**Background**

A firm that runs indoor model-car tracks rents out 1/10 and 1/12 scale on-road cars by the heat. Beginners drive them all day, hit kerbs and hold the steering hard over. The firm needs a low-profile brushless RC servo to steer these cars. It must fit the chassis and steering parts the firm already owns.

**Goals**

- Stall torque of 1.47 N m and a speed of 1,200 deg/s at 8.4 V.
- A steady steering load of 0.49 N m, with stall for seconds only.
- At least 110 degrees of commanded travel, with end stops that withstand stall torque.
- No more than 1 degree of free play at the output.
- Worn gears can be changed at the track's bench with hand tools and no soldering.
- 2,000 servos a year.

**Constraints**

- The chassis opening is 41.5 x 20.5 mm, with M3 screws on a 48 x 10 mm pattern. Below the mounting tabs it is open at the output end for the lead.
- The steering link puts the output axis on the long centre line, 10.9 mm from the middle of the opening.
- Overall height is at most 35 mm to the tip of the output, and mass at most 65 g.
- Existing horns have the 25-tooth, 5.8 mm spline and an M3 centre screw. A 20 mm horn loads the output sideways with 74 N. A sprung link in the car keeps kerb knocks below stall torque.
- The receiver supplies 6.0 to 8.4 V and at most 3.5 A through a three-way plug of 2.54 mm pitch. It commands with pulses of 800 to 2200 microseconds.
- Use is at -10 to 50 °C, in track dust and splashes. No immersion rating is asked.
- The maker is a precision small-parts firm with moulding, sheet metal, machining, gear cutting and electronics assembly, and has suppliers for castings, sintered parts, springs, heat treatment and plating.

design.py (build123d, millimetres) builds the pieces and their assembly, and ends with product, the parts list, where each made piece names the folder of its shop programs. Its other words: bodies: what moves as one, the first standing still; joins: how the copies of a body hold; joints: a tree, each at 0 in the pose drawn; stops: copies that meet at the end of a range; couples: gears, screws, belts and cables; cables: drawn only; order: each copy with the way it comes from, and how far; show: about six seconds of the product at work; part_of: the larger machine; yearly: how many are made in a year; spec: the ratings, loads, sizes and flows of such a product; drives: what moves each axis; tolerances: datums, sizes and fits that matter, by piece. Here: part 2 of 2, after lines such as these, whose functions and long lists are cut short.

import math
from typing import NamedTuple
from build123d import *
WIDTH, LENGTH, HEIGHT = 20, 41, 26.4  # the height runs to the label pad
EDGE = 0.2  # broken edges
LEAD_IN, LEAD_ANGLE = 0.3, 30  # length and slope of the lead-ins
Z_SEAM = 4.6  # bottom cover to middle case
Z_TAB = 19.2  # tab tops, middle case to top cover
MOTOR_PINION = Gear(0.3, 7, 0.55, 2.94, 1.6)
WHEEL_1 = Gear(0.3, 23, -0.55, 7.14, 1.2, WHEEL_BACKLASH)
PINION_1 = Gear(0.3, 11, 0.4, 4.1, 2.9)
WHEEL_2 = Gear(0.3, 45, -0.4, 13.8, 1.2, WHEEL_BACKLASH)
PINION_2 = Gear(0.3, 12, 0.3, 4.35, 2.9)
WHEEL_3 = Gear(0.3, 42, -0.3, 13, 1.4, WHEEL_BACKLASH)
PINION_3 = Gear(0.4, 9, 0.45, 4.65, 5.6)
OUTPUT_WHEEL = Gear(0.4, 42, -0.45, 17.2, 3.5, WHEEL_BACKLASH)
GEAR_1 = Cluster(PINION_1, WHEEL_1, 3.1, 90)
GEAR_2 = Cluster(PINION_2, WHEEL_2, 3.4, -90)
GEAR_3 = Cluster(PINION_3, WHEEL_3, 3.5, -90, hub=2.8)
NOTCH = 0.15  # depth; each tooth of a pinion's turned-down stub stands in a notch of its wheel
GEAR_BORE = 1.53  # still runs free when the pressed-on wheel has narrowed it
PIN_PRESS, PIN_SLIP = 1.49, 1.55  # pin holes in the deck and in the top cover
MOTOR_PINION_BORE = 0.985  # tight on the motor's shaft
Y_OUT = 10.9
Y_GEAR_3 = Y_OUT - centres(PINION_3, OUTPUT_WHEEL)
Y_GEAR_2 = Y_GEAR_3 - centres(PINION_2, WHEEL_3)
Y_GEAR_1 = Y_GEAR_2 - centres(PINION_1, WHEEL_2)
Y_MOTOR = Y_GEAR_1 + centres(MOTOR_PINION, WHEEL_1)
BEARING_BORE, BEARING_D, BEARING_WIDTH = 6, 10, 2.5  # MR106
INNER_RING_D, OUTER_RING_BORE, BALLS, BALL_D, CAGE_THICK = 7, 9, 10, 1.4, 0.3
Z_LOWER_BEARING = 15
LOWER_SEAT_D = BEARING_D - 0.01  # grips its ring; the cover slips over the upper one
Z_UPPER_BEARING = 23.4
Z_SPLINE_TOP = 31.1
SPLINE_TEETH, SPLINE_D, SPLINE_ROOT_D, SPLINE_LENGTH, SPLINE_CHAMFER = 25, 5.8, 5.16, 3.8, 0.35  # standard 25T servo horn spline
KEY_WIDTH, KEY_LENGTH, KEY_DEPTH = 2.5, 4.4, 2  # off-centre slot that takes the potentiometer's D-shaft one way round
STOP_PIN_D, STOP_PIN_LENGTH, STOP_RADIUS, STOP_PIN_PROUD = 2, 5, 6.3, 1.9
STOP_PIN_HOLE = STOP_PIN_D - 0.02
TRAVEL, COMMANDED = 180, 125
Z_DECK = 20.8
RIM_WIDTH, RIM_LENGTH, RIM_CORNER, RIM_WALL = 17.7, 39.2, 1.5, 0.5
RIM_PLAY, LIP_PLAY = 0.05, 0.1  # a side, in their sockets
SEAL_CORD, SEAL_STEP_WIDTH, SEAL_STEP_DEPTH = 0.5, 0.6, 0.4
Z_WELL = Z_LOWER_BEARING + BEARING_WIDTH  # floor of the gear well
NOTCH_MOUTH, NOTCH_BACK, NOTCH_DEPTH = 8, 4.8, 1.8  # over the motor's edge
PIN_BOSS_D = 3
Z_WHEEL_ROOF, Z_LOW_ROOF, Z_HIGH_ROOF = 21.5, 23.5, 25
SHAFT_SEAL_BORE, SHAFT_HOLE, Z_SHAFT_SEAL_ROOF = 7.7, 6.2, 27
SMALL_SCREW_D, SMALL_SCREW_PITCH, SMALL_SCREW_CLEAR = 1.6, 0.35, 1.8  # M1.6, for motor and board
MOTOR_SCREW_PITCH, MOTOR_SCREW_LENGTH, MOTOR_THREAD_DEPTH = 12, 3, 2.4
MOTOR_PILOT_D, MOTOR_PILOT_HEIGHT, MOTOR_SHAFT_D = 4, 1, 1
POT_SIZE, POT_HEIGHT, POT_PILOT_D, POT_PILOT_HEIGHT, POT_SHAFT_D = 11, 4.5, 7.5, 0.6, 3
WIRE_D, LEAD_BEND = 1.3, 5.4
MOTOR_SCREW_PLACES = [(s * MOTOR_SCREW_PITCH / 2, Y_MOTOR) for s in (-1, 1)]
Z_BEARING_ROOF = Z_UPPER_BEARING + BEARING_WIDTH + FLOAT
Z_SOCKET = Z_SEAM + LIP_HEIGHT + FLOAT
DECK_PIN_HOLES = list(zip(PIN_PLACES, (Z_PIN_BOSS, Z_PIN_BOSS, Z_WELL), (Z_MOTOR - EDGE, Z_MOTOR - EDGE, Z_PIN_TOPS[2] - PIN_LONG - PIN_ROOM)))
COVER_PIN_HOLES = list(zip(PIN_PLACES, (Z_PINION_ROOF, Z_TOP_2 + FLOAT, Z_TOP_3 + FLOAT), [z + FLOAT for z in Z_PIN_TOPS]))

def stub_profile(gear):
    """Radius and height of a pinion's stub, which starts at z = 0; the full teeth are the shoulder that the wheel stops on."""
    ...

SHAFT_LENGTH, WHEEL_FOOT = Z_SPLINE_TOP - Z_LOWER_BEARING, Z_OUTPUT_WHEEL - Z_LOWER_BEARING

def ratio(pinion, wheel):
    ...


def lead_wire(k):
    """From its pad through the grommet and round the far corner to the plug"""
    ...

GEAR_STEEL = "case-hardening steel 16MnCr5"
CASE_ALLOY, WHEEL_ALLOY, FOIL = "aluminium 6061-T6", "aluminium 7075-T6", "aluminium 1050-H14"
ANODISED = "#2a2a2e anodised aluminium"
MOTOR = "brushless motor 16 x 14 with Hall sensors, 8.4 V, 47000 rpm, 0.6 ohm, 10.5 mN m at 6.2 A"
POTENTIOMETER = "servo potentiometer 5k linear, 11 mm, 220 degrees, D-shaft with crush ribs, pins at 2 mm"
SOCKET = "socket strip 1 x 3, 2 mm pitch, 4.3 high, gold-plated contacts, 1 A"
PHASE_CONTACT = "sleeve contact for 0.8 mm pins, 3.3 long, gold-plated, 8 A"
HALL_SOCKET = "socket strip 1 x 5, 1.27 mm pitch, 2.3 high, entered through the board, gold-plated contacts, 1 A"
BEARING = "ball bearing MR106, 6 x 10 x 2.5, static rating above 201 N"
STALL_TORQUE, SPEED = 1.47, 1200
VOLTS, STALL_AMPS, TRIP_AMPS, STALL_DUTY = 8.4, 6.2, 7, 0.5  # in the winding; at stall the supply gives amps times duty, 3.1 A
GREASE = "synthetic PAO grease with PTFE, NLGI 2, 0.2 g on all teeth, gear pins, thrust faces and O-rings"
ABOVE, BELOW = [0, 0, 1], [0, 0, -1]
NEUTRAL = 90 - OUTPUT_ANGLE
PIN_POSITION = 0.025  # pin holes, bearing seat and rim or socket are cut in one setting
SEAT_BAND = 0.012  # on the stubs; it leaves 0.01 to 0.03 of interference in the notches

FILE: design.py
FLANK_BAND, LIP_BAND, HEIGHT_BAND = 0.015, 0.03, 0.02  # plus or minus: rim and slot, lip, faces that set an end play or a seal's squeeze
PRESS_SEAT_N6 = [-0.006, 0.003]  # on 9.99 this is 10 N6
GEAR_BORE_BAND, STOP_HOLE_BAND = [-0.008, 0.01], [-0.012, 0.012]  # as finished, after hardening
GEAR_PINS = ["Gear pin-1", "Gear pin-2", "Long gear pin-1"]
PHASE_CONTACTS = ["Phase contact-1", "Phase contact-2", "Phase contact-3"]
COMPOUND_GEARS = {"First": GEAR_1, "Second": GEAR_2, "Third": GEAR_3}
JOINT_FACE, SEAL_LINE, THRUST_R = [WIDTH / 2 - EDGE, 0, Z_TAB], (RIM_WIDTH + SEAL_STEP_WIDTH) / 2, PIN_BOSS_D / 2 - 2 * EDGE


def hinge(name, y, **more):
    return {"name": name, "type": "hinge", "on": "frame", "moves": name, "at": [0, y, Z_DECK], "axis": ABOVE, **more}


def put(copies, way, travel):
    return {"put": copies, "from": way, "travel": travel}


def pin_holes(d, holes):
    return [{"at": [x, y, (mouth + end) / 2], "d": d, "size": "H7", "position": PIN_POSITION} for (x, y), mouth, end in holes]


def bore(d, z, size="H6", x=0, y=0):
    return {"at": [x, y, z], "d": d, "size": size}


def heights(*points):
    return [{"at": list(point), "place": HEIGHT_BAND} for point in points]


def spigot(grow, z, band):
    """The four flanks of the rim, the lip or one of their sockets."""
    x, y, aside = RIM_WIDTH / 2 + grow, RIM_LENGTH / 2 + grow, NOTCH_MOUTH / 2 + 1
    return [{"at": [*place, z], "place": band} for place in ((x, 0), (-x, 0), (aside, y), (aside, -y))]


product = {
    "name": "Low-profile brushless RC servo",
    "yearly": 2000,
    "part_of": "radio-controlled car",
    "pieces": {
        "Middle case": {"folder": "middle_case", "material": CASE_ALLOY, "finish": ANODISED},
        "Top cover": {"folder": "top_cover", "material": CASE_ALLOY, "finish": ANODISED},
        "Bottom cover": {"folder": "bottom_cover", "material": CASE_ALLOY, "finish": ANODISED},
        "Label plate": {"folder": "label_plate", "material": FOIL, "finish": "aluminium"},
        "Motor pinion": {"folder": "motor_pinion", "material": "brass C360", "finish": "brass"},
        "First wheel": {"folder": "first_wheel", "material": WHEEL_ALLOY, "finish": "aluminium"},
        "First pinion": {"folder": "first_pinion", "material": GEAR_STEEL, "finish": "steel"},
        "Second wheel": {"folder": "second_wheel", "material": WHEEL_ALLOY, "finish": "aluminium"},
        "Second pinion": {"folder": "second_pinion", "material": GEAR_STEEL, "finish": "steel"},
        "Third wheel": {"folder": "third_wheel", "material": GEAR_STEEL, "finish": "steel"},
        "Third pinion": {"folder": "third_pinion", "material": GEAR_STEEL, "finish": "steel"},
        "Output shaft": {"folder": "output_shaft", "material": GEAR_STEEL, "finish": "nickel"},
        "Control board": {"folder": "control_board", "material": "FR4", "finish": "green plastic"},
        "Insulator": {"folder": "insulator", "material": "PET", "finish": "white plastic"},
        "Thermal pad": {"folder": "thermal_pad", "material": "rubber", "finish": "grey rubber"},  # self-adhesive acrylic gap filler, 3 W/mK
        "Grommet": {"folder": "grommet", "material": "rubber NBR", "finish": "black rubber"},
        # The motor and the potentiometer are ordered to these sizes; their materials are the main one of several
        "Motor stator": {"bought": MOTOR, "material": "steel", "finish": "stainless steel", "grams": 13,
                         "threads": [{"male": False, "d": SMALL_SCREW_D, "pitch": SMALL_SCREW_PITCH, "from": [x, 0, 0], "to": [x, 0, -MOTOR_THREAD_DEPTH]}
                                     for x, _ in MOTOR_SCREW_PLACES]},
        "Motor rotor": {"bought": MOTOR, "material": "steel", "finish": "steel", "grams": 3.5},
        "Potentiometer body": {"bought": POTENTIOMETER, "material": "PBT-GF30", "finish": "black plastic", "grams": 1},
        "Potentiometer shaft": {"bought": POTENTIOMETER, "material": "acetal (POM)", "finish": "white plastic", "grams": 0.2},
        "Potentiometer socket": {"bought": SOCKET, "material": "PBT-GF30", "finish": "black plastic", "grams": 0.1},
        "Phase contact": {"bought": PHASE_CONTACT, "material": "brass C360", "finish": "brass", "grams": 0.06},
        "Hall socket": {"bought": HALL_SOCKET, "material": "PBT-GF30", "finish": "black plastic", "grams": 0.06},
        "Bearing inner ring": {"bought": BEARING, "material": "bearing steel 100Cr6", "finish": "steel", "grams": 0.2},
        "Bearing outer ring": {"bought": BEARING, "material": "bearing steel 100Cr6", "finish": "steel", "grams": 0.4},
        "Gear pin": {"bought": "hardened dowel pin 1.5 x 6, ISO 8734", "material": "bearing steel 100Cr6", "finish": "steel", "grams": 0.08},
        "Long gear pin": {"bought": "hardened dowel pin 1.5 x 10, ISO 8734", "material": "bearing steel 100Cr6", "finish": "steel", "grams": 0.14},
        "Stop pin": {"bought": "hardened dowel pin 2 m6 x 5", "material": "bearing steel 100Cr6", "finish": "steel", "grams": 0.12},
        # All nine screws take medium thread lock; the case screws are tightened to 0.15 N m.
        "Case screw": {"bought": "ISO4762 M2x20", "finish": "blackened steel"},
        "Motor screw": {"bought": "ISO7045 M1.6x3"},
        "Board screw": {"bought": "ISO7045 M1.6x4"},
        "Potentiometer screw": {"bought": "ISO7045 M2x4"},
        "Shaft seal": {"bought": "ORING 6x1", "material": "rubber NBR", "finish": "black rubber"},
        "Screw seal": {"bought": "ORING 2x0.5", "material": "rubber NBR", "finish": "black rubber"},
        "Case seal": {"bought": "O-ring 35 x 0.5, silicone", "material": "silicone", "finish": "black rubber", "grams": 0.03},
        "Plug": {"bought": "JR-type servo plug, 3-way, 2.54 mm pitch, 8.4 V DC 3.5 A, on its lead", "material": "PA6", "finish": "black plastic", "grams": 0.6},
    },
    "bodies": {
        "frame": ["Middle case-1"],
        "output": ["Output shaft-1", "Stop pin-1", "Bearing inner ring-1", "Bearing inner ring-2", "Potentiometer shaft-1"],
        "third gear": ["Third pinion-1", "Third wheel-1"],
        "second gear": ["Second pinion-1", "Second wheel-1"],
        "first gear": ["First pinion-1", "First wheel-1"],
        "rotor": ["Motor rotor-1", "Motor pinion-1"],
    },
    # The bearings' inner rings are a push fit on the shaft, shut in between its shoulders and the seats.
    "joins": [
        ["Motor pinion-1", "Motor rotor-1", "press"],
        ["First wheel-1", "First pinion-1", "press"],
        ["Second wheel-1", "Second pinion-1", "press"],
        ["Third wheel-1", "Third pinion-1", "press"],
        ["Stop pin-1", "Output shaft-1", "press"],
        *[[pin, "Middle case-1", "press"] for pin in GEAR_PINS],
        ["Bearing outer ring-1", "Middle case-1", "press"],
        *[[contact, "Control board-1", "solder"] for contact in PHASE_CONTACTS],
        ["Hall socket-1", "Control board-1", "solder"],
        ["Potentiometer socket-1", "Control board-1", "solder"],
        ["Label plate-1", "Top cover-1", "glue"],
        ["Insulator-1", "Bottom cover-1", "glue"],
        ["Thermal pad-1", "Insulator-1", "glue"],
    ],
    "joints": [
        hinge("output", Y_OUT, range=[NEUTRAL - TRAVEL / 2, NEUTRAL + TRAVEL / 2]),
        hinge("third gear", Y_GEAR_3),
        hinge("second gear", Y_GEAR_2),
        hinge("first gear", Y_GEAR_1),
        hinge("rotor", Y_MOTOR),
    ],
    "stops": [{"joint": "output", "at": NEUTRAL + way * TRAVEL / 2, "between": ["Stop pin-1", "Top cover-1"]} for way in (-1, 1)],
    "couples": [
        {"follows": "third gear", "drive": "output", "ratio": ratio(PINION_3, OUTPUT_WHEEL), "between": ["Third pinion-1", "Output shaft-1"]},
        {"follows": "second gear", "drive": "third gear", "ratio": ratio(PINION_2, WHEEL_3), "between": ["Second pinion-1", "Third wheel-1"]},
        {"follows": "first gear", "drive": "second gear", "ratio": ratio(PINION_1, WHEEL_2), "between": ["First pinion-1", "Second wheel-1"]},
        {"follows": "rotor", "drive": "first gear", "ratio": ratio(MOTOR_PINION, WHEEL_1), "between": ["Motor pinion-1", "First wheel-1"]},
    ],
    # The motor's 10.5 mN m x 219.5 make 2.3 N m: the greased train must pass 64 % of that, and passes about 77 %.
    "drives": [{"joint": "output", "by": ["Motor stator-1", "Motor rotor-1"], "rated": round(STALL_TORQUE / 3, 2), "peak": STALL_TORQUE, "speed": SPEED, "brake": False}],
    # Supply: 6.0 to 8.4 V from the receiver, 3.1 A at stall, by the red and brown wires of the lead (0.3 mm2) to J1, and through the 5 A fuse F1.
    # Rail VBAT: behind the fuse, with the surge diode and the capacitors that keep the pulsed current off lead and plug.
    # Rail VMOTOR: behind the shunt, for the half bridges and their gate drivers U3 to U5.
    # Rail +3V3: regulator U2, 30 mA, for the controller U1, the current sensing, the Hall sensors and the potentiometer.
    # Motor: three half bridges, Q1 to Q3 over Q4 to Q6 (12 A each), pulsed at 100 kHz, feed its three phase pins, which plug into the contacts J2.
    # Overload: U6 reads the shunt. U1 holds the winding to 6.2 A and the supply to 3.1 A, and cuts back by the thermistor under the motor.
    # At 7 A the comparator U7 ends the pulse through the timer's break input, whatever the program does.
    # Hall sensors: five pins of the motor's own Hall board, plugged into the socket J3, to timer inputs of U1.
    # Potentiometer: its three pins plug into the socket J4; its wiper goes to the 12-bit converter of U1.
    # Command: 800 to 2200 us pulses by the orange wire to J1. There is no brake, fan or stop button; pulling the plug stops the drive.
    "cables": [{"d": WIRE_D, "finish": f"{colour} plastic", "through": lead_wire(k)} for k, colour in zip((-1, 0, 1), ("orange", "red", "brown"))],
    "order": [
        {"put": ["Middle case-1"]},
        {"group": "motor", "steps": [{"put": ["Motor stator-1", "Motor rotor-1"]}, put(["Motor pinion-1"], ABOVE, 5)]},
        put(["@motor"], BELOW, 22),
        put(["Motor screw-1", "Motor screw-2"], ABOVE, 8),
        put(["Bearing inner ring-1", "Bearing outer ring-1"], ABOVE, 10),
        put(GEAR_PINS, ABOVE, 10),
        {"group": "output", "steps": [{"put": ["Output shaft-1"]}, put(["Stop pin-1"], ABOVE, 6)]},
        # The pins, and each gear as it goes in, get GREASE.
        put(["@output"], ABOVE, 14),
        {"group": "third gear", "steps": [{"put": ["Third pinion-1"]}, put(["Third wheel-1"], ABOVE, 4)]},
        put(["@third gear"], ABOVE, 16),
        {"group": "first gear", "steps": [{"put": ["First pinion-1"]}, put(["First wheel-1"], BELOW, 4)]},
        put(["@first gear"], ABOVE, 12),
        {"group": "second gear", "steps": [{"put": ["Second pinion-1"]}, put(["Second wheel-1"], ABOVE, 4)]},
        put(["@second gear"], ABOVE, 12),
        put(["Bearing inner ring-2", "Bearing outer ring-2"], ABOVE, 10),
        put(["Shaft seal-1"], ABOVE, 8),
        put(["Case seal-1"], ABOVE, 14),
        put(["Top cover-1"], ABOVE, 15),
        # The servo is turned over on to its top cover, with output and potentiometer at neutral. The lower seal sticks in its step by its grease.
        put(["Potentiometer body-1", "Potentiometer shaft-1"], BELOW, 16),
        put(["Potentiometer screw-1"], BELOW, 16),
        put(["Case seal-2"], BELOW, 4),
        # The lead is already soldered to the board, with its plug on and its grommet bonded to it, whose flanges take a tug to the wall.
        {"group": "board", "steps": [{"put": ["Control board-1"]}, put(["Potentiometer socket-1"], ABOVE, 4), put(PHASE_CONTACTS, ABOVE, 4), put(["Hall socket-1"], BELOW, 4)]},
        put(["@board", "Grommet-1", "Plug-1"], BELOW, 12),
        # The screws keep the board on the pins of the motor and the potentiometer.
        put(["Board screw-1", "Board screw-2"], BELOW, 6),
        {"group": "bottom", "steps": [{"put": ["Bottom cover-1"]}, put(["Insulator-1"], ABOVE, 8), put(["Thermal pad-1"], ABOVE, 8)]},
        put(["@bottom"], BELOW, 8),
        put([f"Screw seal-{k}" for k in (1, 2, 3, 4)], BELOW, 6),
        put([f"Case screw-{k}" for k in (1, 2, 3, 4)], BELOW, 26),
        put(["Label plate-1"], ABOVE, 6),
    ],
    "show": [
        {"move": {"output": NEUTRAL}, "seconds": 0.8},
        {"move": {"output": NEUTRAL + COMMANDED / 2}, "seconds": 1.2},
        {"move": {"output": NEUTRAL - COMMANDED / 2}, "seconds": 2},
        {"move": {"output": NEUTRAL + COMMANDED / 2}, "seconds": 1},
        {"move": {"output": 0}, "seconds": 1},
    ],
    "tolerances": {
        "Middle case": {"general": "ISO 2768-fH", "datums": [JOINT_FACE, [LOWER_SEAT_D / 2, Y_OUT, Z_LOWER_BEARING + 1], [PIN_PRESS / 2, Y_GEAR_1, Z_DECK]],
                        "features": [*pin_holes(PIN_PRESS, DECK_PIN_HOLES), bore(LOWER_SEAT_D, Z_LOWER_BEARING + 1, PRESS_SEAT_N6, y=Y_OUT),
                                     {**bore(MOTOR_PILOT_D, Z_DECK - 1, "H7", y=Y_MOTOR), "position": PIN_POSITION},
                                     *spigot(0, Z_TAB + 1, FLANK_BAND), *spigot(LIP_PLAY, Z_SOCKET - LEAD_IN, LIP_BAND),
                                     *heights((OUTER_RING_BORE / 2, Y_OUT, Z_LOWER_BEARING), (SEAL_LINE, 0, Z_SEAM + SEAL_STEP_DEPTH),
                                              *[(THRUST_R, y, mouth) for (_, y), mouth, _ in DECK_PIN_HOLES])]},
        "Top cover": {"general": "ISO 2768-fH", "datums": [JOINT_FACE, [BEARING_D / 2, Y_OUT, Z_UPPER_BEARING + 1], [PIN_SLIP / 2, Y_GEAR_1, Z_HIGH_ROOF + EDGE]],
                      "features": [*pin_holes(PIN_SLIP, COVER_PIN_HOLES), bore(BEARING_D, Z_UPPER_BEARING + 1, y=Y_OUT),
                                   bore(SHAFT_SEAL_BORE, Z_SHAFT_SEAL_ROOF - EDGE, "H9", y=Y_OUT), *spigot(RIM_PLAY, Z_TAB + 1, FLANK_BAND),
                                   *heights((OUTER_RING_BORE / 2, Y_OUT, Z_BEARING_ROOF), (SEAL_LINE, 0, Z_TAB + SEAL_STEP_DEPTH),
                                            *[(THRUST_R, y, mouth) for (_, y), mouth, _ in COVER_PIN_HOLES])]},
        "Bottom cover": {"general": "ISO 2768-fH", "features": spigot(0, Z_SEAM + LEAD_IN, LIP_BAND)},
        **{f"{name} pinion": {"features": [bore(GEAR_BORE, gear.pinion.width / 2, GEAR_BORE_BAND), bore(2 * stub_profile(gear)[-1][0], gear.wheel.width / 2, [0, SEAT_BAND]),
                                           *heights((THRUST_R, 0, gear.pinion.width))]} for name, gear in COMPOUND_GEARS.items()},
        **{f"{name} wheel": {"features": [bore(gear.bore + 2 * NOTCH, gear.wheel.width / 2, "H7")]} for name, gear in COMPOUND_GEARS.items()},
        "Motor pinion": {"features": [bore(MOTOR_PINION_BORE, MOTOR_PINION.width / 2)]},
        "Output shaft": {"features": [*[{"at": [BEARING_BORE / 2, 0, z - Z_LOWER_BEARING + 1], "size": "h5"} for z in (Z_LOWER_BEARING, Z_UPPER_BEARING)],
                                      bore(STOP_PIN_HOLE, WHEEL_FOOT + 1, STOP_HOLE_BAND, x=STOP_RADIUS),
                                      *heights(*[(INNER_RING_D / 2 - EDGE, 0, z - Z_LOWER_BEARING) for z in (Z_WELL, Z_UPPER_BEARING)]),
                                      *[{"at": [0, y - POT_SHAFT_D / 2, KEY_DEPTH / 2], "place": FLANK_BAND} for y in (0, KEY_WIDTH)]]},
    },
    "spec": {
        "grams": 63,  # with the lead's wires and the board's components
        "volts": VOLTS,
        "watts": round(VOLTS * STALL_AMPS * STALL_DUTY),  # at stall, for seconds; holding the lasting torque takes 3 W
        "celsius": [-10, 50],
        "lubricant": GREASE,
        "mates": [["Output shaft-1", "M3"]],
        "loads": [{"joint": "output", "newton_metres": STALL_TORQUE},
                  {"on": "Output shaft-1", "newtons": 74, "way": [1, 0, 0], "at": [0, Y_OUT, Z_SPLINE_TOP - SPLINE_LENGTH / 2]}],
    },
}
